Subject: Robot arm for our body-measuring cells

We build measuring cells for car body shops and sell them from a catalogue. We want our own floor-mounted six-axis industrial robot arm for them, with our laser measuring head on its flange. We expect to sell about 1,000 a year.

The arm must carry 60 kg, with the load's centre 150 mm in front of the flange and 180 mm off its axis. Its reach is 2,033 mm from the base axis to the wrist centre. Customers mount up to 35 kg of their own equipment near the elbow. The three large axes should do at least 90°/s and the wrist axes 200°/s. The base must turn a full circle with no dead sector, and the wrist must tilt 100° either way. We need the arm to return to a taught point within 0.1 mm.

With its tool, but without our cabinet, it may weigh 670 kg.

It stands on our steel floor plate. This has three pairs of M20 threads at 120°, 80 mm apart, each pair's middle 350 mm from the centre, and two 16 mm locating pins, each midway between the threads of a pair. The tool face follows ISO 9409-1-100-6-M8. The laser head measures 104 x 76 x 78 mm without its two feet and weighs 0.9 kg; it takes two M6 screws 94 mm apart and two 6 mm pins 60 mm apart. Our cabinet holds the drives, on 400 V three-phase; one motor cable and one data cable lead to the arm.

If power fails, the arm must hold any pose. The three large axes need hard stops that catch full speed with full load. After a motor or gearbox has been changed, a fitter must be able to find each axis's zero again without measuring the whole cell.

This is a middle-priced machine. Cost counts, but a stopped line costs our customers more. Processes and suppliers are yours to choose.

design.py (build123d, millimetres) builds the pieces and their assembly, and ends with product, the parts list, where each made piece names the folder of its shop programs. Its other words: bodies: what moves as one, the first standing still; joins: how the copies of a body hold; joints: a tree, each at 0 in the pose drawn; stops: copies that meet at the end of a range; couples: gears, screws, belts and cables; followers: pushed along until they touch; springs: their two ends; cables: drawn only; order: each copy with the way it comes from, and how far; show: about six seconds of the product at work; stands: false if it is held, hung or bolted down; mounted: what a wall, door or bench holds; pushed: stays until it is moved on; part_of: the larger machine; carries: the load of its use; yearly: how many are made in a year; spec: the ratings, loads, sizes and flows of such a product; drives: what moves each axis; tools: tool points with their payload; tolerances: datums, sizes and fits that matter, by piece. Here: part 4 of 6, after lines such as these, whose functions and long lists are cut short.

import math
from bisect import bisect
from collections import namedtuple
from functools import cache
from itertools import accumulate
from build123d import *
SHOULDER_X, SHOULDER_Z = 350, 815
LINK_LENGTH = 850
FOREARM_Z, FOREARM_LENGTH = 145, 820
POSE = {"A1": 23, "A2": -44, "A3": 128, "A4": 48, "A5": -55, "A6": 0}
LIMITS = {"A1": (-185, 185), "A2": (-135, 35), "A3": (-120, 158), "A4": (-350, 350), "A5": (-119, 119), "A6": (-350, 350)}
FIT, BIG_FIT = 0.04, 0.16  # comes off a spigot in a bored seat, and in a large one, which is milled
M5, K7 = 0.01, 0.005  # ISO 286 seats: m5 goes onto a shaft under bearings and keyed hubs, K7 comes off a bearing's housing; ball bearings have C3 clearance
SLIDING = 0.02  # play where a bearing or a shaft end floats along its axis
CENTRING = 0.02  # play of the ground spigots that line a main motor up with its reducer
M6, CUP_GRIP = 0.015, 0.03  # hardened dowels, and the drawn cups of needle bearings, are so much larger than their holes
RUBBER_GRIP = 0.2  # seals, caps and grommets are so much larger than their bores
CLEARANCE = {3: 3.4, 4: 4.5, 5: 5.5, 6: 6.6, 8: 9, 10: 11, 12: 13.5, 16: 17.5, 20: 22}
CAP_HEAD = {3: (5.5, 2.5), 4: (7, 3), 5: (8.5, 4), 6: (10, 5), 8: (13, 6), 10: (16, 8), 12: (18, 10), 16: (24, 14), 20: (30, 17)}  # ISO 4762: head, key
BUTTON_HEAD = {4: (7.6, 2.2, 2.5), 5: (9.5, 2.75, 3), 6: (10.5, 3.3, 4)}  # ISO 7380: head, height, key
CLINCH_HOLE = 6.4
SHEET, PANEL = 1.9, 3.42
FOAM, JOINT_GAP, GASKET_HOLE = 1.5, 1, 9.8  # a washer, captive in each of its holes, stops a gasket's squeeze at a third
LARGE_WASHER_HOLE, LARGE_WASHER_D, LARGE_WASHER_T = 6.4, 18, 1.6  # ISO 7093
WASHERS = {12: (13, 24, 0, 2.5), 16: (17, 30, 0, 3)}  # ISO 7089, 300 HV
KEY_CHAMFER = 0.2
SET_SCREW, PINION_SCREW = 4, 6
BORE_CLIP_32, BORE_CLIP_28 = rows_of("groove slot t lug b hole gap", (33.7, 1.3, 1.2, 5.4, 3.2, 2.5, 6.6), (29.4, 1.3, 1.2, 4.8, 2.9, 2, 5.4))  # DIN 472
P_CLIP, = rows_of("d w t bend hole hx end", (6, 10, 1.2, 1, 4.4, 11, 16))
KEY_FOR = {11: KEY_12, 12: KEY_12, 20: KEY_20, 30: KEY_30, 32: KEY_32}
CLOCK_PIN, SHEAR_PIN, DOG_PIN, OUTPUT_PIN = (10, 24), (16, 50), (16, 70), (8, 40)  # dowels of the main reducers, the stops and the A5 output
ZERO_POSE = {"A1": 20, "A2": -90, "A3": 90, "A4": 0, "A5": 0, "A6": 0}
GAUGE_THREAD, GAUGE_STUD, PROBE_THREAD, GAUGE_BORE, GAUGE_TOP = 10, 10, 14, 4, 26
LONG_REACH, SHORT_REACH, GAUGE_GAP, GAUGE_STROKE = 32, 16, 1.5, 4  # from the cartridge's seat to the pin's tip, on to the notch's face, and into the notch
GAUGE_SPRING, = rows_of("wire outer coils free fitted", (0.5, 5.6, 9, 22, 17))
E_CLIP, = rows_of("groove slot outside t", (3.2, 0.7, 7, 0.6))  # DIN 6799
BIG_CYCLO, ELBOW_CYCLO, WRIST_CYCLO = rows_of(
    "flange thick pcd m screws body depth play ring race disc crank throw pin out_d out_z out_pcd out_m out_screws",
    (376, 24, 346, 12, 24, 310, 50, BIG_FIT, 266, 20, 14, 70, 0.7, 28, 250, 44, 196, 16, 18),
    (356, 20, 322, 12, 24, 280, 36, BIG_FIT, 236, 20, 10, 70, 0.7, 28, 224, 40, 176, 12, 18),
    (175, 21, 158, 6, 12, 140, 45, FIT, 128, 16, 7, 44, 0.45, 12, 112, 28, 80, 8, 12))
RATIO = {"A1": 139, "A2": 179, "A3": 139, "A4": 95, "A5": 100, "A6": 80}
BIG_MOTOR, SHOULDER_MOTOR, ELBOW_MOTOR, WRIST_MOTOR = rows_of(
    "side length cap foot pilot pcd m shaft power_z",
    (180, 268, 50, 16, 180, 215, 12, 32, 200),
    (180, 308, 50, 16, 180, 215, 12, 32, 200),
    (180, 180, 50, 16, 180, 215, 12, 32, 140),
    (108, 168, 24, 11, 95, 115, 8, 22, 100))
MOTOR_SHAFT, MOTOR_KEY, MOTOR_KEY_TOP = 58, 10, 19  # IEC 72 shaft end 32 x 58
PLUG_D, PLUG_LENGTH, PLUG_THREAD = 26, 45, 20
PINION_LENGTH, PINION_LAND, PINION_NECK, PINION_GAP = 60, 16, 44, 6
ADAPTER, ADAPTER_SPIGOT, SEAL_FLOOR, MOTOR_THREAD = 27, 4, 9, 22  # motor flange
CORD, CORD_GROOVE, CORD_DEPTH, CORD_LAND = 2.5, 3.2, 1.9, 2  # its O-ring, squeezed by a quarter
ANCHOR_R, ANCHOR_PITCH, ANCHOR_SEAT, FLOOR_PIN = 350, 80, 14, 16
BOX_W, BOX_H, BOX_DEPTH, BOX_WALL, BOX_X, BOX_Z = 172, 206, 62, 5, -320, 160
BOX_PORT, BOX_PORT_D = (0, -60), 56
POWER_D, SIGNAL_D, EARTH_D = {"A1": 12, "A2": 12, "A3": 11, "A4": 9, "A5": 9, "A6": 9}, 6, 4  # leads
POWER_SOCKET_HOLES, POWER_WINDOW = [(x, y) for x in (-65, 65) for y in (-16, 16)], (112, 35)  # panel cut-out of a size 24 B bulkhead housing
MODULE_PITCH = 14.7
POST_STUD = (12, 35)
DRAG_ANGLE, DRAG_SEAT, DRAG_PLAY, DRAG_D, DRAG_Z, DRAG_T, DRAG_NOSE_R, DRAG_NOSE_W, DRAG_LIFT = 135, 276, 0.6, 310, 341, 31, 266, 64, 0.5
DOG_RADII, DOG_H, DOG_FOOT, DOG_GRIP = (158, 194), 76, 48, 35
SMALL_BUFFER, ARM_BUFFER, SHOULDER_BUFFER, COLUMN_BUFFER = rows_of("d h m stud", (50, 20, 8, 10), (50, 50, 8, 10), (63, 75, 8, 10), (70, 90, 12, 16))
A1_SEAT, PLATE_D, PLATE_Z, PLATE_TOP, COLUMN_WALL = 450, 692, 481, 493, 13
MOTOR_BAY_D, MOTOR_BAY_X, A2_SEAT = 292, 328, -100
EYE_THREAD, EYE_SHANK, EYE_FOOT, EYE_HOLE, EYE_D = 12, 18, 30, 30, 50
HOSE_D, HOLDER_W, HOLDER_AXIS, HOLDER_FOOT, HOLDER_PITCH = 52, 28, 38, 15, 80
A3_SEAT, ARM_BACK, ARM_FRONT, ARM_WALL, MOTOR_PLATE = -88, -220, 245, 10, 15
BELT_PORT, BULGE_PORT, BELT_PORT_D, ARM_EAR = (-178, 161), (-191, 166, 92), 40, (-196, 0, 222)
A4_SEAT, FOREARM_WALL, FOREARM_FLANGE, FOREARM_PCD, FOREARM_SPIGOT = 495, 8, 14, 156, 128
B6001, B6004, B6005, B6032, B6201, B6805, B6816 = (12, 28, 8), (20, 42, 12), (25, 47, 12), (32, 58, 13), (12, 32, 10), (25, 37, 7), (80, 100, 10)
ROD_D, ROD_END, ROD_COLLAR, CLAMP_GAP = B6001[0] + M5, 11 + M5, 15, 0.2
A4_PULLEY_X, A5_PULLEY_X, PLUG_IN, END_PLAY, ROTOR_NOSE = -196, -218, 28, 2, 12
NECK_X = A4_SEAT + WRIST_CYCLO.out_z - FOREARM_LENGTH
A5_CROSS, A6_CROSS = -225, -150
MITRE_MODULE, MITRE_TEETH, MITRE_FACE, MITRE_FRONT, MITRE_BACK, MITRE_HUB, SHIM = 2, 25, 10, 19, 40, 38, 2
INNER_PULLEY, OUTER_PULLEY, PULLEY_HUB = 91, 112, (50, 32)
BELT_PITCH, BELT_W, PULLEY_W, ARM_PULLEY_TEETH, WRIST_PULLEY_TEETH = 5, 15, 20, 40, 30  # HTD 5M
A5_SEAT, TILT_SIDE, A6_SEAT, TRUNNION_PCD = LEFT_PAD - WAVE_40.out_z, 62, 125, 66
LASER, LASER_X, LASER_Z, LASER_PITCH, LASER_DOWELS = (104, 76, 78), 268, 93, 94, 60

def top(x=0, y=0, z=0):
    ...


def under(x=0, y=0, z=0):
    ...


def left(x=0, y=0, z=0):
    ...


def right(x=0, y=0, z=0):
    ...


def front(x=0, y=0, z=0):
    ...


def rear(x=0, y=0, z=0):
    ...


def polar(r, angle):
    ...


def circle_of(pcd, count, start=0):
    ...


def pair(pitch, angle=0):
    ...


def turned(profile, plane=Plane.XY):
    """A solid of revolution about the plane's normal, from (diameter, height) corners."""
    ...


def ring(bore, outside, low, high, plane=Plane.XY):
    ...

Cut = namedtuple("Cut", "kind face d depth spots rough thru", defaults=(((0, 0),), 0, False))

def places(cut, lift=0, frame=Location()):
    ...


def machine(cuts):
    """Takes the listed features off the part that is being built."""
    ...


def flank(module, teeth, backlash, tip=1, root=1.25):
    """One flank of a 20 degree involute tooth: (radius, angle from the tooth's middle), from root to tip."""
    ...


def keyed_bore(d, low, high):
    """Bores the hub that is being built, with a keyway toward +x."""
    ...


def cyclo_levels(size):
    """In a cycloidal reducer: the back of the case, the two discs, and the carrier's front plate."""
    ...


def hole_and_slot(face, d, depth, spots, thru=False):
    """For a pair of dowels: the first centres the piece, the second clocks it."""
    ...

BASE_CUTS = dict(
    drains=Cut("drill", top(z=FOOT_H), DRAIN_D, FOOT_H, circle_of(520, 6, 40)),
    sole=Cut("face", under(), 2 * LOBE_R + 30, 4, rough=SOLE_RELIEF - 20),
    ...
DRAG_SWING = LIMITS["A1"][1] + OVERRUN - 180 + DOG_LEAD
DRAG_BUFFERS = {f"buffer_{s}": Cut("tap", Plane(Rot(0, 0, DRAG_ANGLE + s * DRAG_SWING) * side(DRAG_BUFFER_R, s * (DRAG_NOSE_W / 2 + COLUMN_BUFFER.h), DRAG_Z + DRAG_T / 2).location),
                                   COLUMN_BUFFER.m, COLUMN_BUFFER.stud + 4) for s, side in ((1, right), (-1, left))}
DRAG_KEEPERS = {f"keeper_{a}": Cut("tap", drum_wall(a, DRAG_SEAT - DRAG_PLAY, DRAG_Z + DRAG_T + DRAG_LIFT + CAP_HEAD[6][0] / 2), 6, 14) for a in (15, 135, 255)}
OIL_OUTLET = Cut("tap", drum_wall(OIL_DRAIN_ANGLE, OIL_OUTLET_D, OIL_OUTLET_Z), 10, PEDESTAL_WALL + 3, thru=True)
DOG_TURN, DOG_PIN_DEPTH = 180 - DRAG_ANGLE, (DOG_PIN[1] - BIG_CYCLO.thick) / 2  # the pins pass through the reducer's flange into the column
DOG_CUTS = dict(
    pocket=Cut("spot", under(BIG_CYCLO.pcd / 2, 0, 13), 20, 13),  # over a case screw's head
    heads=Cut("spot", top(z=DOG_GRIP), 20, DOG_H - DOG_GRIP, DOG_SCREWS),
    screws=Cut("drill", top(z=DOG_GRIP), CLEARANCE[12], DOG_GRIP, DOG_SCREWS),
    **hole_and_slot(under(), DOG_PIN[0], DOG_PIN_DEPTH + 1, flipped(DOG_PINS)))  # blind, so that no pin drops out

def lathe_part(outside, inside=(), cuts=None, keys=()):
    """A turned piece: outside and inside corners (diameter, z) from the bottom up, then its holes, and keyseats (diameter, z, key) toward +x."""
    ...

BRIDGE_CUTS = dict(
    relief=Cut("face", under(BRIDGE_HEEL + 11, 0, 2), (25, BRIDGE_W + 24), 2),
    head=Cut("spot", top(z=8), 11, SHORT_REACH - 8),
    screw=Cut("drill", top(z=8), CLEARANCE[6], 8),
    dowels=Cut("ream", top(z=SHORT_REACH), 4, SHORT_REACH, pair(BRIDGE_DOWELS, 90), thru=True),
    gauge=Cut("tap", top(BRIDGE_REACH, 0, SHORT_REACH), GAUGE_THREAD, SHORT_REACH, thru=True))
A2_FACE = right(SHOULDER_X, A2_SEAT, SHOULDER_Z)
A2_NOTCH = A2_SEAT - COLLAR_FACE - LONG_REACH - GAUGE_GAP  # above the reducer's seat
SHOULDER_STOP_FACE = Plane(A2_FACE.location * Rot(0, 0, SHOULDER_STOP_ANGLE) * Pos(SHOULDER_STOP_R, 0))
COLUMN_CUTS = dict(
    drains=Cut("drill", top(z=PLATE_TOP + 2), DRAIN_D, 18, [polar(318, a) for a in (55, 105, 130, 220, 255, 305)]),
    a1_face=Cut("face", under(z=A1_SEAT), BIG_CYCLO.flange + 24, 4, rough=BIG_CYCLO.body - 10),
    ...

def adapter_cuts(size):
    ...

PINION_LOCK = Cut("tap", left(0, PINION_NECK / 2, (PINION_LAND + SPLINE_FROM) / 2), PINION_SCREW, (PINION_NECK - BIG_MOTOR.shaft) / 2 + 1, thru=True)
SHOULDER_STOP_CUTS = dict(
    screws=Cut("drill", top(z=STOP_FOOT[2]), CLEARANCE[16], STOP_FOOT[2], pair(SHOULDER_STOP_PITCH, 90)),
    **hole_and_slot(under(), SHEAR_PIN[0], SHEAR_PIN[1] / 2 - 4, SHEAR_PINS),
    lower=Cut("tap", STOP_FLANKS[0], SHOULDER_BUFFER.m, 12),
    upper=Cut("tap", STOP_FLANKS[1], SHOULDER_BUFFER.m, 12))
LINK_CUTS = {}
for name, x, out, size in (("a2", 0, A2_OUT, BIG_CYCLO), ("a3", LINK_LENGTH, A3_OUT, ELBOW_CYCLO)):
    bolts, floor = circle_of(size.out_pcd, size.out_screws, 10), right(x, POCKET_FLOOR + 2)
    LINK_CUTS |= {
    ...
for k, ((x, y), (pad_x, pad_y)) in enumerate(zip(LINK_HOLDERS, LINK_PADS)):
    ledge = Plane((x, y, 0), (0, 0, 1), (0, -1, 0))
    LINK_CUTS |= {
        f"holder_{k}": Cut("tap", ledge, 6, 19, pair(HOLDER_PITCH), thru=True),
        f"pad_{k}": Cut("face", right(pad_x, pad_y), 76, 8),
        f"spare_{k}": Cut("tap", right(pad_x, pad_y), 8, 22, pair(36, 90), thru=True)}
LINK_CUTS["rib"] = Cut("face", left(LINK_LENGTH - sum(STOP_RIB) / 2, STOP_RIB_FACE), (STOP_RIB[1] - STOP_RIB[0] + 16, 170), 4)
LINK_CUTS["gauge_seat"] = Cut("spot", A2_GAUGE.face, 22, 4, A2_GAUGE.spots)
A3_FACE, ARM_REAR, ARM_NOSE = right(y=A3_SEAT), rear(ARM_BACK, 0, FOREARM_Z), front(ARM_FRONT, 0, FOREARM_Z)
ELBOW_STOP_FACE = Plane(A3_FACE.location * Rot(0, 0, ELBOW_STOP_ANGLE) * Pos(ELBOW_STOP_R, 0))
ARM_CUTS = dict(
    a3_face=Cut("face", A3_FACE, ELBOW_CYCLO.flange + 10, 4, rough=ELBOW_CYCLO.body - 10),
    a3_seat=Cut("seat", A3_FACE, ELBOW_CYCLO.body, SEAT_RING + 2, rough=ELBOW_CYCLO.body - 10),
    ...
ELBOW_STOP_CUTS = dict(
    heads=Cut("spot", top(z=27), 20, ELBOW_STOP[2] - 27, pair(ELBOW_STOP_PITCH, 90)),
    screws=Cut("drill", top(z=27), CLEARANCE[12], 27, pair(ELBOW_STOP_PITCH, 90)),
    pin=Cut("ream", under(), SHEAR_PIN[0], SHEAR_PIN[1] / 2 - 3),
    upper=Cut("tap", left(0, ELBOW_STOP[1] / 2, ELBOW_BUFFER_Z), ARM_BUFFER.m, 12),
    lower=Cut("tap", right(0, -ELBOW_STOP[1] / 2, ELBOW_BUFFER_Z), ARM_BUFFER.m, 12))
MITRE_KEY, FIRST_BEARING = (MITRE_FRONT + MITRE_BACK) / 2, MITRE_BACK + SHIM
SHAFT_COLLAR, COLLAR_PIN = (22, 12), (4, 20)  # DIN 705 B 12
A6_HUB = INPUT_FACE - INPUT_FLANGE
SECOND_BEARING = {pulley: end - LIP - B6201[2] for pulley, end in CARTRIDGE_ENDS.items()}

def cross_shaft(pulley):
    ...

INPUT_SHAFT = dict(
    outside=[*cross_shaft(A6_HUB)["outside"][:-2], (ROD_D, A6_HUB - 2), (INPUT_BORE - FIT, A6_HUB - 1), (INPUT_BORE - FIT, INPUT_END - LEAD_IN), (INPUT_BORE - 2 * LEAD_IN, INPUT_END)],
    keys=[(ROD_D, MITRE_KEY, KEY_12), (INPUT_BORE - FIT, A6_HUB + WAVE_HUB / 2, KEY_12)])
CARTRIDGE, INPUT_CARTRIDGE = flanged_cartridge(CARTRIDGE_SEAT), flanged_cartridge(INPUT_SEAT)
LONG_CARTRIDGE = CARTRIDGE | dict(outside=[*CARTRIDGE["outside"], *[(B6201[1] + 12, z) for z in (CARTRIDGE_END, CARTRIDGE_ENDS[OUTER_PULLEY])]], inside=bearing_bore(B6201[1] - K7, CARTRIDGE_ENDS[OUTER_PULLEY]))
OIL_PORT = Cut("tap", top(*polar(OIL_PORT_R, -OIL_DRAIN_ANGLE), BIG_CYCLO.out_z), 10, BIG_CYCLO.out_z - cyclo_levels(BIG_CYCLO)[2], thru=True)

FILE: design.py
# ================================================================ Bought: servomotors. z points to the tail, from the flange's face.
def motor_sockets(size):
    """The mouths of the power socket and the resolver socket."""
    if size is WRIST_MOTOR:
        return [under(size.side / 2 + 16, 8, size.power_z), under(size.side / 2 + 16, 38, size.length - 22)]
    return [front(size.side / 2 + 20, 32, size.power_z), front(size.side / 2 + 15, -20, size.length + size.cap / 2)]


def socket_threads(size):
    return [Cut("tap", mouth, PLUG_THREAD, 11, thru=True) for mouth in motor_sockets(size)]


def motor_levels(size):
    """Where the winding starts and ends, and where the brake ends."""
    return size.foot + 10, round(0.68 * size.length), size.length - 10


@cache
def make_motor_housing(size):
    half, screw, notch = size.side / 2, size.pcd / 2 / math.sqrt(2), CAP_HEAD[size.m][0] / 2 + 3
    start, seam, end = motor_levels(size)
    with BuildPart() as housing:
        with BuildSketch():
            RectangleRounded(size.side, size.side, size.m)
            with GridLocations(2 * screw, 2 * screw, 2, 2):
                Circle(CLEARANCE[size.m] / 2, mode=Mode.SUBTRACT)
        extrude(amount=size.foot)
        for low, high in ((size.foot, 0.3 * size.length), (0.3 * size.length + 1.5, seam), (seam + 1.5, size.length)):
            with BuildSketch(top(z=low)):
                Rectangle(size.side, size.side)
                with GridLocations(2 * (screw - notch + half), 2 * (screw - notch + half), 2, 2):
                    RectangleRounded(size.side, size.side, notch, mode=Mode.SUBTRACT)
            extrude(amount=high - low)
        add(ring(0, size.side - 14, size.foot, size.length))
        with BuildSketch(top(z=size.length)) as cap:
            Rectangle(0.9 * size.side, 0.9 * size.side)
            chamfer(cap.vertices(), 0.24 * size.side)
        extrude(amount=size.cap, taper=6)
        add(turned([(0, 0), (36, 0), (34, 11), (28, 14), (0, 14)], top(z=size.length + size.cap)))
        with Locations(top(z=size.length + size.cap)), PolarLocations(size.side / 3, 4, 45):  # the cap's screws
            add(make_button_screw(5 if size is WRIST_MOTOR else 6, 8))
        pilot = size.pilot - (FIT if size is WRIST_MOTOR else CENTRING)
        add(turned([(0, -3), (size.pilot - 1, -3), (pilot, -2.5), (pilot, 0), (0, 0)]))
        for mouth in motor_sockets(size):
            with BuildSketch(mouth):
                if size is WRIST_MOTOR:
                    SlotCenterPoint((-12, (mouth.origin.Y - 10) / 2), (0, 0), PLUG_D + 2)
                else:
                    Circle(PLUG_D / 2 + 3)
            extrude(amount=-36)
        add(turned([(0, -3), (size.shaft + 0.1, -3), (size.shaft + 0.1, start), (size.side - 24, start), (size.side - 24, end), (size.shaft + 0.1, end),
                    (size.shaft + 0.1, size.length), (52, size.length), (52, size.length + 18), (0, size.length + 18)]), mode=Mode.SUBTRACT)
        machine(dict(enumerate(socket_threads(size))))
    return housing.part


def plain_ring(bore, outside, low, high):
    return lathe_part([(outside, low), (outside, high)], [(bore, low), (bore, high)])


@cache
def make_motor_stator(size):
    start, seam, _ = motor_levels(size)
    return plain_ring(size.side / 2 + 1, size.side - 24, start, seam)


@cache
def make_motor_brake(size):
    _, seam, end = motor_levels(size)
    return plain_ring(size.shaft + 0.4, size.side - 40, seam + 12, end)


@cache
def make_motor_resolver(size):
    return plain_ring(size.shaft + 0.6, 52, size.length, size.length + 16)


ROTOR_LOCK = Cut("tap", left(0, WRIST_MOTOR.shaft / 2, 5 - ROTOR_NOSE), SET_SCREW, 5.5, thru=True)


@cache
def make_motor_rotor(size):
    start, seam, _ = motor_levels(size)
    nose, tail = -ROTOR_NOSE if size is WRIST_MOTOR else -MOTOR_SHAFT, size.length + 16
    with BuildPart() as rotor:
        add(turned([(0, nose), (size.shaft - 2, nose), (size.shaft, nose + 1), (size.shaft, start + 0.3), (size.side / 2, start + 0.3), (size.side / 2, seam), (size.shaft, seam), (size.shaft, tail), (0, tail)]))
        if size is WRIST_MOTOR:
            keyed_bore(ROD_END + SLIDING, nose, PLUG_IN + END_PLAY)
            machine(dict(lock=ROTOR_LOCK))
        else:
            with BuildSketch(front(0, 0, -MOTOR_SHAFT / 2 - 3)):
                SlotOverall(45, MOTOR_KEY, rotation=90)
            extrude(amount=MOTOR_KEY_TOP)
    return rotor.part


# ================================================================ Bought: gears, belts, bearings and seals
def hub_thread(bore, radius, z):
    """For the set screw over a hub's keyway."""
    return Cut("tap", front(radius, 0, z), SET_SCREW, radius - bore / 2 - KEY_FOR[round(bore)].hub, thru=True)


def mitre_thread(bore):
    return hub_thread(bore, MITRE_HUB / 2, MITRE_BACK - 5)


@cache
def make_mitre_gear(bore):
    """Its apex is the origin; a tooth and the keyway point along +x. The zerol teeth are drawn without their curve"""
    pitch, slant = MITRE_MODULE * MITRE_TEETH / 2, math.sqrt(0.5)
    cone = pitch / slant
    side = [(r * slant, a / slant) for r, a in flank(MITRE_MODULE, MITRE_TEETH / slant, 0.12, root=1.5)]
    heel = [Vector(*polar(r, a), 2 * pitch - r) for r, a in [(r, -a) for r, a in side] + side[::-1]]
    root, small = pitch - 1.25 * MITRE_MODULE * slant, 1 - MITRE_FACE / cone
    flat = [p * (2 * pitch / (p.X + p.Z)) for p in heel]
    tooth = Solid.make_loft([Wire.make_polygon([p * k for p in flat]) for k in (small + 0.01, 0.99)], ruled=True)
    with BuildPart() as gear:
        add(turned([(0, MITRE_FRONT), (2 * root * MITRE_FRONT / (2 * pitch - root), MITRE_FRONT), (2 * root, 2 * pitch - root), (MITRE_HUB, 2 * pitch - MITRE_HUB / 2), (MITRE_HUB, MITRE_BACK), (0, MITRE_BACK)]))
        with PolarLocations(0, MITRE_TEETH):
            add(tooth)
        keyed_bore(bore, 0, MITRE_BACK)
        machine(dict(lock=mitre_thread(bore)))
    return gear.part


BELT_LAND, BELT_BACK, BELT_TOOTH = 0.57, 1.17, [(1.7, 0), (1.1, 1.6), (0, 2)]
PULLEYS = {  # teeth, bore, flanges: each belt has one plain pulley, which slides into its loop
    "Pulley 40 bore 32": (ARM_PULLEY_TEETH, 32, True), "Pulley 40 bore 20": (ARM_PULLEY_TEETH, 20, True), "Pulley 40 bore 12": (ARM_PULLEY_TEETH, 12, False),
    "Pulley 30 bore 30": (WRIST_PULLEY_TEETH, 30, True), "Pulley 30 bore 11": (WRIST_PULLEY_TEETH, 11, True), "Plain pulley 30": (WRIST_PULLEY_TEETH, 12, False)}


def pulley_radius(teeth):
    return teeth * BELT_PITCH / (2 * math.pi) - BELT_LAND


def pulley_thread(teeth, bore):
    return hub_thread(bore, pulley_radius(teeth), PULLEY_W - (4 if bore == B6032[0] else 6))


HUB_THREADS = {f"Mitre gear {bore}": mitre_thread(bore) for bore in (12, 20)} | {name: pulley_thread(teeth, bore) for name, (teeth, bore, _) in PULLEYS.items()}
HUB_BORES = {f"Mitre gear {bore}": bore for bore in (12, 20)} | {name: bore for name, (_, bore, _) in PULLEYS.items()}


@cache
def make_pulley(teeth, bore, flanges):
    r = pulley_radius(teeth)
    with BuildPart() as pulley:
        with BuildSketch():
            Circle(r)
            with PolarLocations(r - 0.4, teeth):
                Circle(1.8, mode=Mode.SUBTRACT)
        extrude(amount=PULLEY_W)
        if flanges:
            add([ring(0, 2 * r + 4.4, z, z + 1.5) for z in (0, PULLEY_W - 1.5)])
        if bore == B6032[0]:  # the A4 tube's has a hub, and a seat for the A5 tube's bearing
            add(ring(0, PULLEY_HUB[0], PULLEY_W, PULLEY_HUB[1]))
            machine(dict(seat=Cut("seat", under(), B6004[1] - 2 * M5, B6004[2]), relief=Cut("drill", under(), B6004[1] - 3, B6004[2] + 1)))
        keyed_bore(bore, 0, PULLEY_HUB[1])
        machine(dict(lock=pulley_thread(teeth, bore)))
    return pulley.part


@cache
def make_belt(teeth, centres):
    """Round two equal pulleys, at the origin and along +x."""
    r, wrap, phase = teeth * BELT_PITCH / (2 * math.pi), teeth * BELT_PITCH / 2, teeth % 4 / 4

    def point(s, depth):
        half, s = divmod(s, centres + wrap)
        x, y = polar(r - depth, 90 - math.degrees(max(s - centres, 0) / r))
        x += min(s, centres)
        return (centres - x, -y) if half % 2 else (x, y)

    tooth = [(-u, h) for u, h in BELT_TOOTH] + BELT_TOOTH[-2::-1]
    inside = [point((k + phase) * BELT_PITCH + u, BELT_LAND + h) for k in range(teeth + 2 * centres // BELT_PITCH) for u, h in tooth]
    with BuildPart() as belt:
        with BuildSketch(top(z=(PULLEY_W - BELT_W) / 2)):
            SlotCenterPoint((centres / 2, 0), (centres, 0), 2 * (r + BELT_BACK))
            add(Face(Wire.make_polygon(inside[::-1])), mode=Mode.SUBTRACT)
        extrude(amount=BELT_W, clean=False)
    return belt.part


def raceway(size, play=0, margin=0):
    """Corners of an inner ring's outside."""
    bore, outside, width = size
    land, groove = (bore + share * (outside - bore) + play for share in (0.32, 0.2))
    return [(land, margin), (land, 0.3 * width + play / 2), (groove, 0.3 * width + play / 2), (groove, 0.7 * width - play / 2), (land, 0.7 * width - play / 2), (land, width - margin)]


@cache
def make_inner_ring(size):
    bore, _, width = size
    return lathe_part(raceway(size), [(bore + 0.8, 0), (bore, 0.4), (bore, width - 0.4), (bore + 0.8, width)])


@cache
def make_outer_ring(size):
    """With the balls and their seals."""
    bore, outside, width = size
    race = outside - 0.32 * (outside - bore)
    return lathe_part([(outside - 0.8, 0), (outside, 0.4), (outside, width - 0.4), (outside - 0.8, width)], [(race, 0), (race, 0.4), *raceway(size, 0.1, 0.4), (race, width - 0.4), (race, width)])


@cache
def make_needle_bearing(size):
    """The cup with its needles, which run on the shaft itself."""
    bore, outside, width = size
    return lathe_part([(outside - 0.8, 0), (outside + CUP_GRIP, 0.4), (outside + CUP_GRIP, width - 0.4), (outside - 0.8, width)], [(bore + FIT, 0), (bore + FIT, width)])


@cache
def make_shaft_seal(size):
    d, outside, w = size
    wall = (outside - d) / 2
    return lathe_part([(outside - 0.1 * wall, 0), (outside + RUBBER_GRIP, w / 8), (outside + RUBBER_GRIP, w)], [(d + 0.3 * wall, 0), (d - RUBBER_GRIP, w / 4), (d + 0.4 * wall, w)],
                      dict(spring_room=Cut("groove", under(), d + 1.05 * wall, 0.7 * w, rough=0.45 * wall)))


@cache
def make_end_cap(d, w):
    """A steel cup in a rubber skin 0.7 thick, drawn as one material"""
    return lathe_part([(d - 1, -w), (d + RUBBER_GRIP, 1 - w), (d + RUBBER_GRIP, 0)], cuts=dict(hollow=Cut("drill", under(z=-w), d - 4, w - 2)))


def make_o_ring(size):
    with BuildPart() as cord:
        Torus(size.ring / 2 + CORD_LAND + CORD / 2, CORD / 2)
    return cord.part


POWER_WAYS = [(polar(17, 60 * k + 30), d) for k, d in enumerate(POWER_D.values())] + [((0, 0), EARTH_D)]
SIGNAL_WAYS = [(polar(18, 180 - 30 * k), SIGNAL_D) for k in range(7)]


def make_grommet(ways):
    """Seals a box's port and grips each lead; it is slit, so that the leads go in with their plugs on."""
    d, deep = BOX_PORT_D + RUBBER_GRIP, PANEL + BOX_WALL + 2
    return lathe_part([(d - 3, -deep), (d, 1.5 - deep), (d, 0), (d + 7, 0), (d + 6, 2.5)], cuts={spot: Cut("drill", top(*spot, 2.5), lead, deep + 2.5) for spot, lead in ways})


def make_blanking_plug():
    return lathe_part([(BELT_PORT_D - 2, -10), (BELT_PORT_D + RUBBER_GRIP, -8), (BELT_PORT_D + RUBBER_GRIP, 0), (BELT_PORT_D + 12, 0), (BELT_PORT_D + 10, 2.5)], cuts=dict(hollow=Cut("drill", under(z=-10), BELT_PORT_D - 6, 10)))


def make_shim(shaft, outside):
    return plain_ring(shaft + SLIDING, outside, MITRE_BACK, FIRST_BEARING)


COLLAR_HOLE = Cut("drill", left(0, SHAFT_COLLAR[0] / 2, SHAFT_COLLAR[1] / 2), COLLAR_PIN[0], SHAFT_COLLAR[0])


def make_shaft_collar():
    d, width = SHAFT_COLLAR
    return lathe_part([(d, 0), (d, width)], [(ROD_D + SLIDING, 0), (ROD_D + SLIDING, width)], dict(pin=COLLAR_HOLE))


@cache
def make_circlip(size):
    inner, across = size.groove / 2, (size.gap + size.wide) / 2
    down = math.sqrt((inner + size.lug - size.hole) ** 2 - across ** 2)
    with BuildPart() as clip:
        with BuildSketch() as flat:
            with Locations((0, 0.2 * size.b)):
                Circle(inner + 0.8 * size.b)
            with Locations((-across, -0.6 * inner), (across, -0.6 * inner)):
                Rectangle(size.wide, inner + size.lug, align=(Align.CENTER, Align.MAX))
            Circle(inner + size.lug, mode=Mode.INTERSECT)
            Circle(inner, mode=Mode.SUBTRACT)
            Rectangle(size.gap, inner + 2 * size.lug, align=(Align.CENTER, Align.MAX), mode=Mode.SUBTRACT)
            fillet(flat.vertices(), 0.15 * size.b)
            with Locations((-across, -down), (across, -down)):
                Circle(size.hole / 2, mode=Mode.SUBTRACT)
        extrude(amount=size.t)
    return clip.part


def make_bore_circlip(size):
    outer, across = size.groove / 2, size.gap / 2 + size.hole
    reach = outer - size.lug + size.hole
    turn = math.degrees(math.asin(across / reach))
    with BuildPart() as clip:
        with BuildSketch() as flat:
            Circle(outer + size.b)
            with Locations((0, -0.2 * size.b)):
                Circle(outer - 0.8 * size.b, mode=Mode.SUBTRACT)
            with Locations(*[Rot(0, 0, side * turn) * Pos(-side * size.gap / 4, -outer) for side in (1, -1)]):
                Rectangle(2 * size.hole + size.gap / 2, 2 * size.lug)
            Circle(outer, mode=Mode.INTERSECT)
            Rectangle(size.gap, 2 * outer, align=(Align.CENTER, Align.MAX), mode=Mode.SUBTRACT)
            fillet(flat.vertices(), 0.2 * size.b)
            with Locations(*[polar(reach, side * turn - 90) for side in (1, -1)]):
                Circle(size.hole / 2, mode=Mode.SUBTRACT)
        extrude(amount=size.t)
    return clip.part


def make_parallel_key(size):
    with BuildPart() as key:
        with BuildSketch():
            SlotOverall(size.length, size.b)
        extrude(amount=size.h)
        chamfer(key.faces().sort_by(Axis.Z)[0].edges() + key.faces().sort_by(Axis.Z)[-1].edges(), KEY_CHAMFER)
    return key.part


# ================================================================ Bought: fasteners and fittings
def socket_head(profile, key):
    with BuildPart() as screw:
        add(turned([(0, profile[0][1]), *profile, (0, profile[-1][1])]))
        with BuildSketch(top(z=profile[-1][1])):
            RegularPolygon(key / 2, 6, major_radius=False)
        extrude(amount=-0.6 * key, mode=Mode.SUBTRACT)
    return screw.part


@cache
def make_cap_screw(m, length):
    head, key = CAP_HEAD[m]
    return socket_head([(m - 1.2, -length), (m, 0.6 - length), (m, 0), (head, 0), (head, 0.9 * m), (head - 0.2 * m, m)], key)


@cache
def make_button_screw(m, length):
    head, height, key = BUTTON_HEAD[m]
    return socket_head([(m - 1.2, -length), (m, 0.6 - length), (m, 0), (head, 0), (head, 0.15 * height), (0.9 * head, 0.4 * height), (0.5 * head, height)], key)


def make_set_screw(m):
    """ISO 4026, as long as it is thick."""
    return socket_head([(m - 0.9, -m), (m, 0.5 - m), (m, 0)], m / 2)


def make_anchor_bolt():
    """Drawn down to the face of the floor plate that it is screwed into"""
    with BuildPart() as bolt:
        add(turned([(0, -ANCHOR_SEAT), (20, -ANCHOR_SEAT), (20, 0), (37, 0), (37, 3), (0, 3)]))
        with BuildSketch(top(z=3)):
            RegularPolygon(15, 6, major_radius=False)
        extrude(amount=12.5)
        add(turned([(29, 15.5), (36, 15.5), (36, 13.5)]), mode=Mode.SUBTRACT)
    return bolt.part


@cache
def make_oil_plug():
    return socket_head([(9, -8), (10, -7.5), (10, 0), (14, 0), (14, 3)], 5)


def make_drain_plug():
    return socket_head([(9, -8), (10, -7.5), (10, 0)], 5)


FITTING_STUD, FITTING_H, DRAIN_TUBE = 9, 20, 8


def make_drain_fitting():
    with BuildPart() as fitting:
        with BuildSketch():
            RegularPolygon(7, 6, major_radius=False)
        extrude(amount=9)
        add(turned([(0, -FITTING_STUD), (9, -FITTING_STUD), (10, 0.5 - FITTING_STUD), (10, 0), (13.6, 0), (13.6, FITTING_H - 3), (12, FITTING_H - 3), (12, FITTING_H), (0, FITTING_H)]))
        add(turned([(0, -FITTING_STUD), (6, -FITTING_STUD), (6, 2), (DRAIN_TUBE, 2), (DRAIN_TUBE, FITTING_H), (0, FITTING_H)]), mode=Mode.SUBTRACT)
    return fitting.part


def make_large_washer():
    with BuildPart() as washer:
        Cylinder(LARGE_WASHER_D / 2, LARGE_WASHER_T, align=(Align.CENTER, Align.CENTER, Align.MIN))
        fillet(washer.edges().filter_by(GeomType.CIRCLE).sort_by(Axis.Z)[-1], 0.2 * LARGE_WASHER_T)
        Hole(LARGE_WASHER_HOLE / 2)
    return washer.part


LUG_PALM, LUG_T, LUG_TUBE, LUG_BARREL, LUG_END = 9.5, 1.7, 5.5, 8, 18.25


def make_earth_lug():
    with BuildPart() as lug:
        with BuildSketch():
            Circle(LUG_PALM / 2)
            with Locations((LUG_PALM / 4, 0)):
                Rectangle(LUG_PALM / 2 + 0.2, LUG_PALM)
            Circle(5.3 / 2, mode=Mode.SUBTRACT)
        extrude(amount=LUG_T)
        with BuildSketch(front(LUG_PALM / 2, 0, LUG_T / 2)):
            RectangleRounded(LUG_PALM, LUG_T, 0.2 * LUG_T)
        with BuildSketch(front(LUG_END - LUG_BARREL, 0, LUG_TUBE / 2)):
            RectangleRounded(LUG_TUBE, LUG_TUBE, LUG_TUBE / 2 - 0.02)
        loft()
        with BuildSketch(front(LUG_END - LUG_BARREL, 0, LUG_TUBE / 2)):
            Circle(LUG_TUBE / 2)
            Circle(3.8 / 2, mode=Mode.SUBTRACT)
        extrude(amount=LUG_BARREL)
    return lug.part


def make_lead_clip():
    d, w, t, bend, hole, hx, end = P_CLIP
    r, b = (d + t) / 2, bend + t / 2
    loop, leg = r + t / 2, 1.5 * t + 0.2
    fall = math.asin((loop - leg - b) / (r + b))
    knee, turn = (r + b) * math.cos(fall), math.degrees(fall)
    with BuildPart() as band:
        with BuildLine(Plane.XZ) as path:
            Line((end, t / 2), (0, t / 2))
            CenterArc((0, loop), r, -90, -270 - turn)
            CenterArc((knee, leg + b), b, 180 - turn, 90 + turn)
            Line((knee, leg), (end, leg))
        with BuildSketch(rear(end, 0, t / 2)):
            Rectangle(w, t)
        sweep(path=path.line)
        with Locations((hx, 0)):
            Hole(hole / 2)
        fillet(band.edges().filter_by(Axis.Z).group_by(Axis.X)[-1], 0.4 * w)
    return band.part


PULLING_THREAD = Cut("tap", top(z=OUTPUT_PIN[1]), 5, 8)  # ISO 8735: the output pins stand in blind holes


def make_dowel(d, length, over=0, **cuts):
    return lathe_part([(d - 1, 0), (d + over, 1), (d + over, length - 1), (d - 1, length)], cuts=cuts)


def make_post_stud():
    m, length = POST_STUD
    return lathe_part([(m - 1.2, -length), (m, 0.6 - length), (m, -0.6), (m - 1.2, 0)])


@cache
def make_clinch_nut():
    return lathe_part([(CLINCH_HOLE, -0.9), (CLINCH_HOLE, 0), (8.7, 0), (8.7, 2)], [(5, -0.9), (5, 2)])


@cache
def make_eye_bolt():
    """Its eye swivels into the sling's line; it is drawn in one with its bolt"""
    with BuildPart() as bolt:
        add(turned([(0, -EYE_SHANK), (EYE_THREAD - 2, -EYE_SHANK), (EYE_THREAD, 1 - EYE_SHANK), (EYE_THREAD, 0), (EYE_FOOT, 0), (EYE_FOOT, 9), (0, 9)]))
        with Locations(right(z=EYE_D / 2 + 5)):
            Torus((EYE_D + EYE_HOLE) / 4, (EYE_D - EYE_HOLE) / 4)
    return bolt.part


@cache
def make_buffer(size):
    d, h, m, length = size
    return lathe_part([(m - 1, -length), (m, 0.5 - length), (m, 0), (d, 0), (d, h - d / 20), (0.9 * d, h)])


def make_gauge_clip():
    with BuildPart() as clip:
        with BuildSketch():
            Circle(E_CLIP.outside / 2)
            Circle(E_CLIP.groove / 2, mode=Mode.SUBTRACT)
            Rectangle(E_CLIP.outside, E_CLIP.groove - 0.5, align=(Align.MIN, Align.CENTER), mode=Mode.SUBTRACT)
        extrude(amount=E_CLIP.t)
    return clip.part


@cache
def make_plug():
    return lathe_part([(PLUG_THREAD, -8), (PLUG_THREAD, 0), (PLUG_D, 0), (PLUG_D, 16), (PLUG_D - 3, 17), (PLUG_D - 3, 30), (PLUG_D - 1, 31), (PLUG_D - 1, PLUG_LENGTH - 4), (16, PLUG_LENGTH)])

def make_power_socket():
    with BuildPart() as socket:
        with BuildSketch():
            RectangleRounded(140, 43, 4)
            with Locations(*POWER_SOCKET_HOLES):
                Circle(CLEARANCE[4] / 2, mode=Mode.SUBTRACT)
        extrude(amount=5)
        with BuildSketch():
            RectangleRounded(120, 42, 5)
            RectangleRounded(111, 35, 2, mode=Mode.SUBTRACT)
        extrude(amount=29)
        with BuildSketch():
            Rectangle(6 * MODULE_PITCH + 8, 32)
            with Locations((-1.5 * MODULE_PITCH, 0)), GridLocations(MODULE_PITCH, 10, 3, 3):  # three modules of three 40 A contacts
                Circle(3.5, mode=Mode.SUBTRACT)
            with Locations((1.5 * MODULE_PITCH, 0)), GridLocations(MODULE_PITCH / 2, 10, 6, 3):  # three of six 16 A contacts
                Circle(2.5, mode=Mode.SUBTRACT)
        extrude(amount=24)
    return socket.part


@cache
def make_hose_holder():
    with BuildPart() as holder:
        with BuildSketch(right()):
            with Locations((0, HOLDER_AXIS)):
                Circle(HOSE_D / 2 + 7)
            with Locations((0, 5)):
                Rectangle(HOLDER_PITCH + 16, HOLDER_FOOT - 5, align=(Align.CENTER, Align.MIN))
            with Locations((0, HOLDER_AXIS)):
                Circle(HOSE_D / 2 + 0.5, mode=Mode.SUBTRACT)
        extrude(amount=HOLDER_W / 2, both=True)
        add([ring(0, 15, 0, 5, top(x, y)) for x, y in pair(HOLDER_PITCH)])
        with Locations(*pair(HOLDER_PITCH)):
            Hole(CLEARANCE[6] / 2)
    return holder.part


LASER_SOCKET = Cut("tap", rear(-LASER[0] / 2, 0, 30), PLUG_THREAD, 11, thru=True)


def make_laser_head():
    length, width, height = LASER
    with BuildPart() as head:
        Box(length, width, height, align=(Align.CENTER, Align.CENTER, Align.MIN))
        chamfer(head.edges().filter_by(Axis.X).group_by(Axis.Z)[-1], 12)
        with BuildSketch():
            SlotCenterToCenter(LASER_PITCH, 18, rotation=90)
        extrude(amount=6)
        with Locations(*pair(LASER_PITCH, 90)):
            Hole(CLEARANCE[6] / 2)
        with BuildSketch(front(length / 2, 0, 0.58 * height)):  # camera and beam windows
            with Locations((-17, 0)):
                Circle(11)
            with Locations((15, 0)):
                RectangleRounded(28, 22, 3)
        extrude(amount=-3, mode=Mode.SUBTRACT)
        machine(dict(socket=LASER_SOCKET) | hole_and_slot(under(), 6, 12, pair(LASER_DOWELS, 90)))
    return head.part


# ================================================================ Where each copy stands, what carries it, and when it goes on
BASE = Location()
COLUMN = Rot(0, 0, POSE["A1"])
LINK = COLUMN * Pos(SHOULDER_X, 0, SHOULDER_Z) * Rot(0, POSE["A2"], 0)
ARM = LINK * Pos(LINK_LENGTH, 0, 0) * Rot(0, POSE["A3"], 0)
FORK = ARM * Pos(FOREARM_LENGTH, 0, FOREARM_Z) * Rot(POSE["A4"], 0, 0)
TILT = FORK * Rot(0, POSE["A5"], 0)
FLANGE = TILT * Rot(POSE["A6"], 0, 0)
FRAME = {"base": BASE, "column": COLUMN, "link": LINK, "arm": ARM, "fork": FORK, "tilt": TILT, "flange": FLANGE}
OVER = Rot(180, 0, 0)

AT, BODIES, JOINS, JOINTS, COUPLES, STOPS, SPRINGS, ORDER, PLUGS = {}, {"base": []}, [], [], [], [], [], [], {}


def way(frame, direction=(0, 0, 1)):
    return [round(v, 6) for v in (frame * Pos(direction)).position - frame.position]


def point(frame, *xyz):
    return [round(v, 4) for v in (frame * Pos(*xyz)).position]


def spot_of(copy):
    name, _, number = copy.rpartition("-")
    return AT[name][int(number) - 1]


def fit(name, body, *spots):
    """Stands copies of a piece at these spots, on that body, and gives their names."""
    before = len(AT.setdefault(name, []))
    AT[name] += spots
    copies = [f"{name}-{before + k + 1}" for k in range(len(spots))]
    BODIES.setdefault(body, []).extend(copies)
    return copies


def put(copies, travel=0, steps=ORDER, along=None, then=None):
    """A step of assembly: the copies come in along their own z, or that of along; a negative travel brings them from below."""
    step = {"put": copies}
    if travel:
        out = way(along or spot_of(copies[0]), (0, 0, math.copysign(1, travel)))
        step |= {"path": [[abs(travel) * v for v in out], then]} if then else {"from": out, "travel": abs(travel)}
    steps.append(step)
    return copies[0]


def put_group(name, group, along, travel, steps=ORDER, then=None):
    steps.append({"group": name, "steps": group})
    put([f"@{name}"], travel, steps, along, then)


def press(*copies):
    JOINS.extend([copy, copies[-1], "press"] for copy in copies[:-1])


def screws(name, body, cut, grip, frame=None, steps=ORDER, travel=50, sideways=0):
    """One copy for each hole of the feature; with sideways, each is first brought in toward the middle of its circle."""
    copies = fit(name, body, *places(cut, grip, frame or FRAME[body]))
    if sideways:
        for copy, spot in zip(copies, cut.spots):
            put([copy], travel, steps, then=way(spot_of(copy), Vector(spot).normalized() * sideways))
    else:
        put(copies, travel, steps)
    return copies


def hinge(name, on, frame, moves=None):
    JOINTS.append({"name": name, "type": "hinge", "on": on, "moves": moves or name, "at": point(frame), "axis": way(frame)})
    if name in LIMITS:
        JOINTS[-1]["range"] = [end - POSE[name] for end in LIMITS[name]]


def bearing(size, spot, shaft, housing, travel, steps=ORDER, floats=False):
    rings = [fit(f"Bearing {size} {side} ring", next(body for body, copies in BODIES.items() if seat in copies), spot)[0] for side, seat in (("inner", shaft), ("outer", housing))]
    press(rings[0], shaft)
    if not floats:
        press(rings[1], housing)
    put(rings, travel, steps)


def press_in(name, spot, housing, travel, steps=ORDER):
    copy = put(fit(name, next(body for body, copies in BODIES.items() if housing in copies), spot), travel, steps)
    press(copy, housing)
    return copy


def oil_plugs(body, cut, frame=None, steps=ORDER):
    screws("Sealing ring", body, cut, 0, frame, steps, 20)
    screws("Oil plug", body, cut, 1, frame, steps, 20)


def gauge(axis, body, cut, notched, frame=None, length="Long"):
    """A cartridge with its pin, which the spring holds clear of the other link."""
    (spot,), name, group = places(cut, 0, frame or FRAME[body]), f"{axis} gauge", []
    pin = put(fit(f"{length} gauge pin", name, spot), steps=group)
    put(fit("Gauge clip", name, spot * Pos(0, 0, GAUGE_SPRING.fitted)), 10, group, spot * rear().location)
    spring = put(fit("Gauge spring", body, spot), -55, group)
    case = put(fit("Gauge cartridge", body, spot), -60, group)
    keeper = put(fit("Gauge clip", name, spot * Pos(0, 0, -GAUGE_STUD - E_CLIP.t)), 10, group, spot * rear().location)
    put_group(name, group, spot, LONG_REACH + 5)
    JOINTS.append({"name": name, "type": "slide", "on": body, "moves": name, "at": point(spot), "axis": way(spot, (0, 0, -1)), "range": [0, GAUGE_STROKE], "after": {axis: ZERO_POSE[axis] - POSE[axis]}})
    STOPS.extend([{"joint": name, "at": 0, "between": [keeper, case]}, {"joint": name, "at": GAUGE_STROKE, "between": [pin, notched]}])
    SPRINGS.append({"copy": spring, "from": [body, point(spot)], "to": [name, point(spot, 0, 0, GAUGE_SPRING.fitted)]})


def bridged_gauge(axis, body, casting, cuts, notched, length):
    spot = spot_of(casting) * cuts["bridge"].face.location
    put(fit("Gauge bridge", body, spot), 20)
    screws("Bridge screw", body, BRIDGE_CUTS["screw"], 0, spot, travel=30)
    press(*screws("Bridge dowel", body, cuts["bridge_dowels"], -6, spot_of(casting), travel=30), casting)
    gauge(axis, body, BRIDGE_CUTS["gauge"], notched, spot, length)


def circlip(name, body, frame, z, travel, steps=ORDER):
    """Springs into the groove that starts at z."""
    put(fit(name, body, frame * Pos(0, 0, z + 0.05)), travel, steps)


def keepers(name, body, cut, frame=None):
    """Screws whose large washers lap over a bearing's ring."""
    screws("Large washer", body, cut, 0, frame)
    screws(name, body, cut, LARGE_WASHER_T, frame, travel=60)


def gasket(name, body, spot, holes):
    put(fit(name, body, spot * Pos(0, 0, (JOINT_GAP - FOAM) / 2)), 60)
    put(fit("Stop washer", body, *(spot * Pos(hole) for hole in holes)), 60)


def earth(cut, frame, turn, steps=ORDER):
    """Screws a lug to a bare pad, and gives the mouth of its barrel."""
    spot = frame * cut.face.location * Rot(0, 0, turn)
    put(fit("Earth lug", "base", spot), 60, steps)
    screws("Earth screw", "base", cut, LUG_T, frame, steps, 60)
    return spot * front(LUG_END, 0, LUG_TUBE / 2).location


def key(body, frame, seat, steps=ORDER, slide=0):
    """Lays a key in its seat; with slide, it reaches the seat along the shaft."""
    d, z, size = seat
    put(fit(f"Parallel key {size.b} x {size.length}", body, frame * Plane((d / 2 - size.depth, 0, z), (0, 0, 1), (1, 0, 0)).location), 4, steps, then=slide and way(frame, (0, 0, slide)))


def hub(name, body, spot, travel, steps=ORDER, slide=0):
    """Pushes a pulley or a gear over its key, and locks it on the key by its set screw."""
    copy, thread, size = put(fit(name, body, spot), travel, steps), HUB_THREADS[name], KEY_FOR[HUB_BORES[name]]
    screw = fit("Set screw", body, *places(thread, SET_SCREW + size.h - size.depth - size.hub - thread.depth, spot))
    put(screw, thread.depth + 4, steps, then=slide and way(spot, (0, 0, slide)))
    return copy


def belt(name, body, spot):
    """Lays the slack loop round its flanged pulley, before the plain one is there."""
    copy = fit(name, body, spot)
    ORDER.append({"put": copy, "in_place": "wound"})
    return copy[0]


def motor(axis, kind, body, rotor_body, spot, rotor_spot):
    """A servomotor's parts, the rotor last."""
    return [fit(f"{kind} motor {part}", body, spot)[0] for part in ("housing", "stator", "brake", "resolver")] + fit(f"{kind} motor rotor", rotor_body, rotor_spot)


def plug_in(axis, size, body, spot, steps=ORDER):
    PLUGS[axis] = [spot * mouth.location for mouth in motor_sockets(size)]
    for name, mouth in zip(("Power plug", "Resolver plug"), PLUGS[axis]):
        put(fit(name, body, mouth), 15, steps)


def cyclo(axis, size, body, case, out_body, carrier, sense, shaft=None):
    """A cycloidal reducer's parts. sense is 1 where the axis turns the carrier, -1 where it turns the case.
    The crank turns with the motor's rotor, or with a shaft: its body and its place."""
    back, discs, plate = cyclo_levels(size)
    rotor, crank = shaft or (f"{axis} rotor", carrier)
    parts = fit(f"{axis} reducer case", body, case) + fit(f"{axis} reducer carrier", out_body, carrier) + fit(f"{axis} reducer crank", rotor, crank)
    parts += fit(f"{axis} reducer main bearing", body, case * Pos(0, 0, back + 12), case * Pos(0, 0, plate))
    if not shaft:
        hinge(rotor, body, case * OVER)
    COUPLES.append({"follows": rotor, "drive": axis, "ratio": -sense * RATIO[axis], "between": [parts[2], parts[1]], "unit": True})
    for name, z, throw in zip((f"{axis} rear disc", f"{axis} front disc"), discs, (size.throw, -size.throw)):
        cam = Location((crank * Pos(throw, 0, z)).position, carrier.orientation)
        parts += fit(f"{axis} reducer disc", name, cam)
        hinge(name, rotor, cam if shaft else cam * OVER)
        COUPLES.append({"follows": name, "drive": axis, "ratio": sense * (RATIO[axis] + 1), "between": [parts[-1], parts[sense > 0]], "unit": True})
    return parts


def close_reducer(name, size, body, case, steps):
    spot, cuts = case * Pos(0, 0, -size.depth) * OVER, adapter_cuts(size)
    put(fit(f"{name} O-ring", body, spot * Pos(0, 0, CORD_DEPTH / 2)), 30, steps)
    flange = put(fit(name, body, spot), 30, steps)
    screws("Motor flange screw", body, cuts["case"], 0, spot, steps)
    press(put(fit("Shaft seal", body, spot * Pos(0, 0, SEAL_FLOOR)), 30, steps), flange)
    oil_plugs(body, cuts["oil"], spot, steps)


def main_motor(axis, kind, size, reducer, body, case, carrier, turn):
    face = Pos(0, 0, -reducer.depth - ADAPTER)
    spot, rotor, group = case * face * OVER * Rot(0, 0, turn), f"{axis} rotor", []
    parts = motor(axis, kind, body, rotor, spot, carrier * face * OVER)
    put(parts, steps=group)
    pinion = put(fit("Input pinion", rotor, carrier * face * Pos(0, 0, PINION_GAP)), 70, group)
    screws("Pinion screw", rotor, PINION_LOCK, 0, spot_of(pinion), group, travel=10)
    press(put(fit("Pinion cap", rotor, spot_of(pinion) * Pos(0, 0, PINION_LENGTH)), 15, group), pinion)
    plug_in(axis, size, body, spot, group)
    put_group(f"{axis} motor", group, spot, 420)
    screws("Motor screw", body, Cut("tap", top(), size.m, 0, circle_of(size.pcd, 4, 45)), size.foot, spot, travel=400)


def wave(axis, body, housing, out_body, output, in_body, generator, ratio):
    parts = fit(f"{axis} reducer housing", body, housing) + fit(f"{axis} reducer output", out_body, output) + fit(f"{axis} wave generator", in_body, generator)
    COUPLES.append({"follows": in_body, "drive": axis, "ratio": ratio, "between": [parts[2], parts[ratio < 0]], "unit": True})
    return parts


CARTRIDGES = {"Long cross shaft": ("Long cartridge", LONG_CARTRIDGE, OUTER_PULLEY, cross_shaft(OUTER_PULLEY)),
              "Short cross shaft": ("Bearing cartridge", CARTRIDGE, INNER_PULLEY, cross_shaft(INNER_PULLEY)),
              "A6 input shaft": ("Input cartridge", INPUT_CARTRIDGE, A6_HUB, INPUT_SHAFT)}


def cartridge(shaft_name, body, on, frame, turn, grooves=(), steps=ORDER):
    """A cross shaft with its mitre gear, two bearings and a seal, built in a cartridge on the bench."""
    spot, group = frame * Rot(0, 0, turn), []
    case_name, case_sizes, pulley, shaft_sizes = CARTRIDGES[shaft_name]
    hinge(body, on, frame)
    (shaft,), case = fit(shaft_name, body, spot), put(fit(case_name, on, frame), steps=group)
    bearing(6201, spot * Pos(0, 0, SECOND_BEARING[pulley]), shaft, case, -70, group)
    circlip("Bore circlip 32", on, frame, SECOND_BEARING[pulley] - BORE_CLIP_32.slot, -60, group)
    press_in("Wrist seal 18", frame * Pos(0, 0, FIRST_BEARING + B6201[2] + 1), case, -25, group)
    put([shaft], -95, group)
    bearing(6201, spot * Pos(0, 0, FIRST_BEARING), shaft, case, -40, group)
    put(fit("Shim ring", body, spot), -30, group)
    for z in grooves:
        circlip("Circlip 12", body, spot, z, 40, group)
    for seat in shaft_sizes["keys"]:
        key(body, spot, seat, group)
    gear = hub("Mitre gear 12", body, spot, -30, group)
    put_group(f"{body} cartridge", group, frame, 120, steps)
    screws("Cartridge screw", on, case_sizes["cuts"]["screws"], 0, frame, steps)
    return shaft, gear


def hose_holder(body, cut, slide=0, steps=ORDER):
    spot = FRAME[body] * cut.face.location
    holder = fit("Hose holder", body, spot)
    if slide:
        put(holder, slide, along=FRAME[body] * front().location, then=way(spot, (0, 0, 130)))
    else:
        put(holder, 60, steps)
    screws("Holder screw", body, cut, HOLDER_FOOT, steps=steps)


hinge("A1", "base", top(z=A1_SEAT).location, "column")
hinge("A2", "column", LINK * left(y=A2_SEAT).location, "link")
hinge("A3", "link", ARM * left(y=A3_SEAT).location, "arm")
hinge("A4", "arm", FORK * front(NECK_X).location, "fork")
hinge("A5", "fork", FORK * left().location, "tilt")
hinge("A6", "tilt", TILT * front(A6_SEAT).location, "flange")

# ---- A1. The reducer is screwed to the column first, and the base frame to the reducer from inside the pedestal.
A1_CARRIER, stand, bench = under(z=A1_SEAT).location, [], []
A1_CASE, DOG = COLUMN * A1_CARRIER, COLUMN * A1_CARRIER * Rot(0, 0, DOG_TURN) * Pos(0, 0, BIG_CYCLO.thick)
column = put(fit("Column", "column", COLUMN), steps=stand)
press(*screws("Dog pin", "column", COLUMN_CUTS["dog_pins"], -DOG_PIN_DEPTH, steps=stand), column)
put(cyclo("A1", BIG_CYCLO, "column", A1_CASE, "base", A1_CARRIER, -1), steps=bench)
close_reducer("Motor flange", BIG_CYCLO, "column", A1_CASE, bench)
screws("Drain fitting", "base", OIL_PORT, 1, A1_CARRIER, bench, 20)
put_group("column gear", bench, A1_CASE, 120, stand)
free_holes = [hole for hole in places(COLUMN_CUTS["a1_case"], BIG_CYCLO.thick, COLUMN) if all((hole.position - taken.position).length > 1 for taken in places(DOG_CUTS["screws"], -DOG_GRIP, DOG))]
put(fit("Case screw", "column", *free_holes), 50, stand)
dog = put(fit("Stop dog", "column", DOG), 40, stand)
screws("Dog screw", "column", DOG_CUTS["screws"], 0, DOG, stand, 140)
bench = []
frame = put(fit("Base frame", "base", BASE), steps=bench)
press(*screws("Clocking pin", "base", BASE_CUTS["carrier_pin"], -CLOCK_PIN[1] / 2 - 1, steps=bench), frame)
hose_holder("base", BASE_CUTS["holder"], steps=bench)
FRAME_LUG = earth(BASE_CUTS["earth"], BASE, -100, bench)
drag = put(fit("Drag ring", "trailing stop", Rot(0, 0, DRAG_ANGLE) * Pos(0, 0, DRAG_Z)), 80, bench)
hinge("trailing stop", "base", spot_of(drag))
JOINTS[-1]["range"] = [-DRAG_SWING, DRAG_SWING]
for cut in DRAG_KEEPERS.values():
    screws("Ring screw", "base", cut, 0, steps=bench, travel=20)
for cut, swing in zip(DRAG_BUFFERS.values(), (DRAG_SWING, -DRAG_SWING)):
    buffer = put(fit("Column buffer", "base", *places(cut)), COLUMN_BUFFER.stud + 4, bench, then=[0, 0, 150])
    STOPS.append({"joint": "trailing stop", "at": swing, "between": [drag, buffer]})
screws("Post stud", "base", BASE_CUTS["post"], POST_STUD[1] / 2, steps=bench)
gauge_post, = screws("Gauge post", "base", BASE_CUTS["post"], 0, steps=bench)
screws("Drain plug", "base", OIL_OUTLET, -1, steps=bench, travel=15)
put(fit("Drain fitting", "base", OIL_OUTLET.face.offset(-OIL_OUTLET.depth).location * OVER), 15, bench)
put_group("pedestal", bench, A1_CASE, 120, stand)
screws("Pedestal screw", "base", BASE_CUTS["carrier"]._replace(face=BASE_CUTS["back_face"].face), 0, steps=stand, travel=440)
put_group("base and column", stand, BASE, 0)
main_motor("A1", "Main", BIG_MOTOR, BIG_CYCLO, "column", A1_CASE, A1_CARRIER, 180)

# ---- A2
A2_CASE, A2_CARRIER, bench = COLUMN * A2_FACE.location, LINK * right(y=A2_SEAT).location, []
shoulder_zero = press_in("Shoulder zero pin", *places(COLUMN_CUTS["a2_pin"], A2_NOTCH, COLUMN), column, 30)
put(cyclo("A2", BIG_CYCLO, "column", A2_CASE, "link", A2_CARRIER, 1), steps=bench)
close_reducer("Motor flange", BIG_CYCLO, "column", A2_CASE, bench)
put_group("shoulder gear", bench, A2_CASE, 220)
screws("Case screw", "column", COLUMN_CUTS["a2_case"], BIG_CYCLO.thick)
main_motor("A2", "Shoulder", SHOULDER_MOTOR, BIG_CYCLO, "column", A2_CASE, A2_CARRIER, 180)
stop = COLUMN * SHOULDER_STOP_FACE.location
press(*screws("Shear pin", "column", COLUMN_CUTS["stop_pins"], -COLUMN_CUTS["stop_pins"].depth), column)
put(fit("Shoulder stop", "column", stop), 200)
screws("Stop screw", "column", SHOULDER_STOP_CUTS["screws"], 0, stop, travel=150)
for end in ("upper", "lower"):
    screws("Shoulder buffer", "column", SHOULDER_STOP_CUTS[end], 0, stop, travel=15)
bench = []
link = put(fit("Link", "link", LINK), steps=bench)
for name in ("a2_pin", "a3_pin"):
    press(*screws("Clocking pin", "link", LINK_CUTS[name], -CLOCK_PIN[1] / 2 - 1, steps=bench), link)
put_group("link", bench, A2_CASE, 200)
screws("Shoulder washer", "link", LINK_CUTS["a2_heads"], 0, travel=250)
screws("Shoulder screw", "link", LINK_CUTS["a2_heads"], WASHERS[16][3], travel=250)

# ---- A3
A3_CASE, A3_CARRIER, bench = ARM * A3_FACE.location, LINK * right(LINK_LENGTH, A3_SEAT).location, []
put(cyclo("A3", ELBOW_CYCLO, "arm", A3_CASE, "link", A3_CARRIER, -1), steps=bench)
close_reducer("Elbow motor flange", ELBOW_CYCLO, "arm", A3_CASE, bench)
housing = put(fit("Arm housing", "arm", ARM), -90, bench, A3_CASE)
press(*screws("Clocking pin", "arm", ARM_CUTS["a3_pin"], -CLOCK_PIN[1] / 2, steps=bench), housing)
screws("Case screw", "arm", ARM_CUTS["a3_case"], ELBOW_CYCLO.thick, steps=bench)
stop = ARM * ELBOW_STOP_FACE.location
press(*screws("Shear pin", "arm", ARM_CUTS["stop_pin"], -ARM_CUTS["stop_pin"].depth, steps=bench), housing)
put(fit("Elbow stop", "arm", stop), 60, bench)
screws("Case screw", "arm", ELBOW_STOP_CUTS["screws"], 0, stop, bench, 90)
for end in ("upper", "lower"):
    screws("Arm buffer", "arm", ELBOW_STOP_CUTS[end], 0, stop, bench, 15)
put_group("arm", bench, A3_CASE, -60)
screws("Elbow washer", "link", LINK_CUTS["a3_heads"], 0, travel=270)
screws("Elbow screw", "link", LINK_CUTS["a3_heads"], WASHERS[12][3], travel=270)
main_motor("A3", "Elbow", ELBOW_MOTOR, ELBOW_CYCLO, "arm", A3_CASE, A3_CARRIER, -90)

# ---- Forearm, A4 and the three nested shafts. A shaft is turned by whole mitre teeth until its pulley's grooves meet the belt's teeth.
TOOTH = 360 / MITRE_TEETH
BORE = ARM * front(0, 0, FOREARM_Z).location
A4_SHAFT, A6_SHAFT = BORE * Rot(0, 0, -90), BORE * Rot(0, 0, POSE["A4"])
A5_SHAFT = A6_SHAFT * Rot(0, 0, 3 * TOOTH)
hinge("A4 shaft", "arm", BORE)
hinge("A5 shaft", "fork", FORK * rear(A5_CROSS).location)
hinge("A6 shaft", "fork", FORK * rear(A6_CROSS).location)
press(*screws("Dowel", "arm", ARM_CUTS["forearm_dowel"], -10), housing)
forearm = put(fit("Forearm tube", "arm", ARM * Pos(0, 0, FOREARM_Z)), 30, along=BORE)
screws("Forearm screw", "arm", ARM_CUTS["forearm"], FOREARM_FLANGE, travel=35, sideways=25)
bench = []
a4_tube = put(fit("A4 drive tube", "A4 shaft", A4_SHAFT), steps=bench)
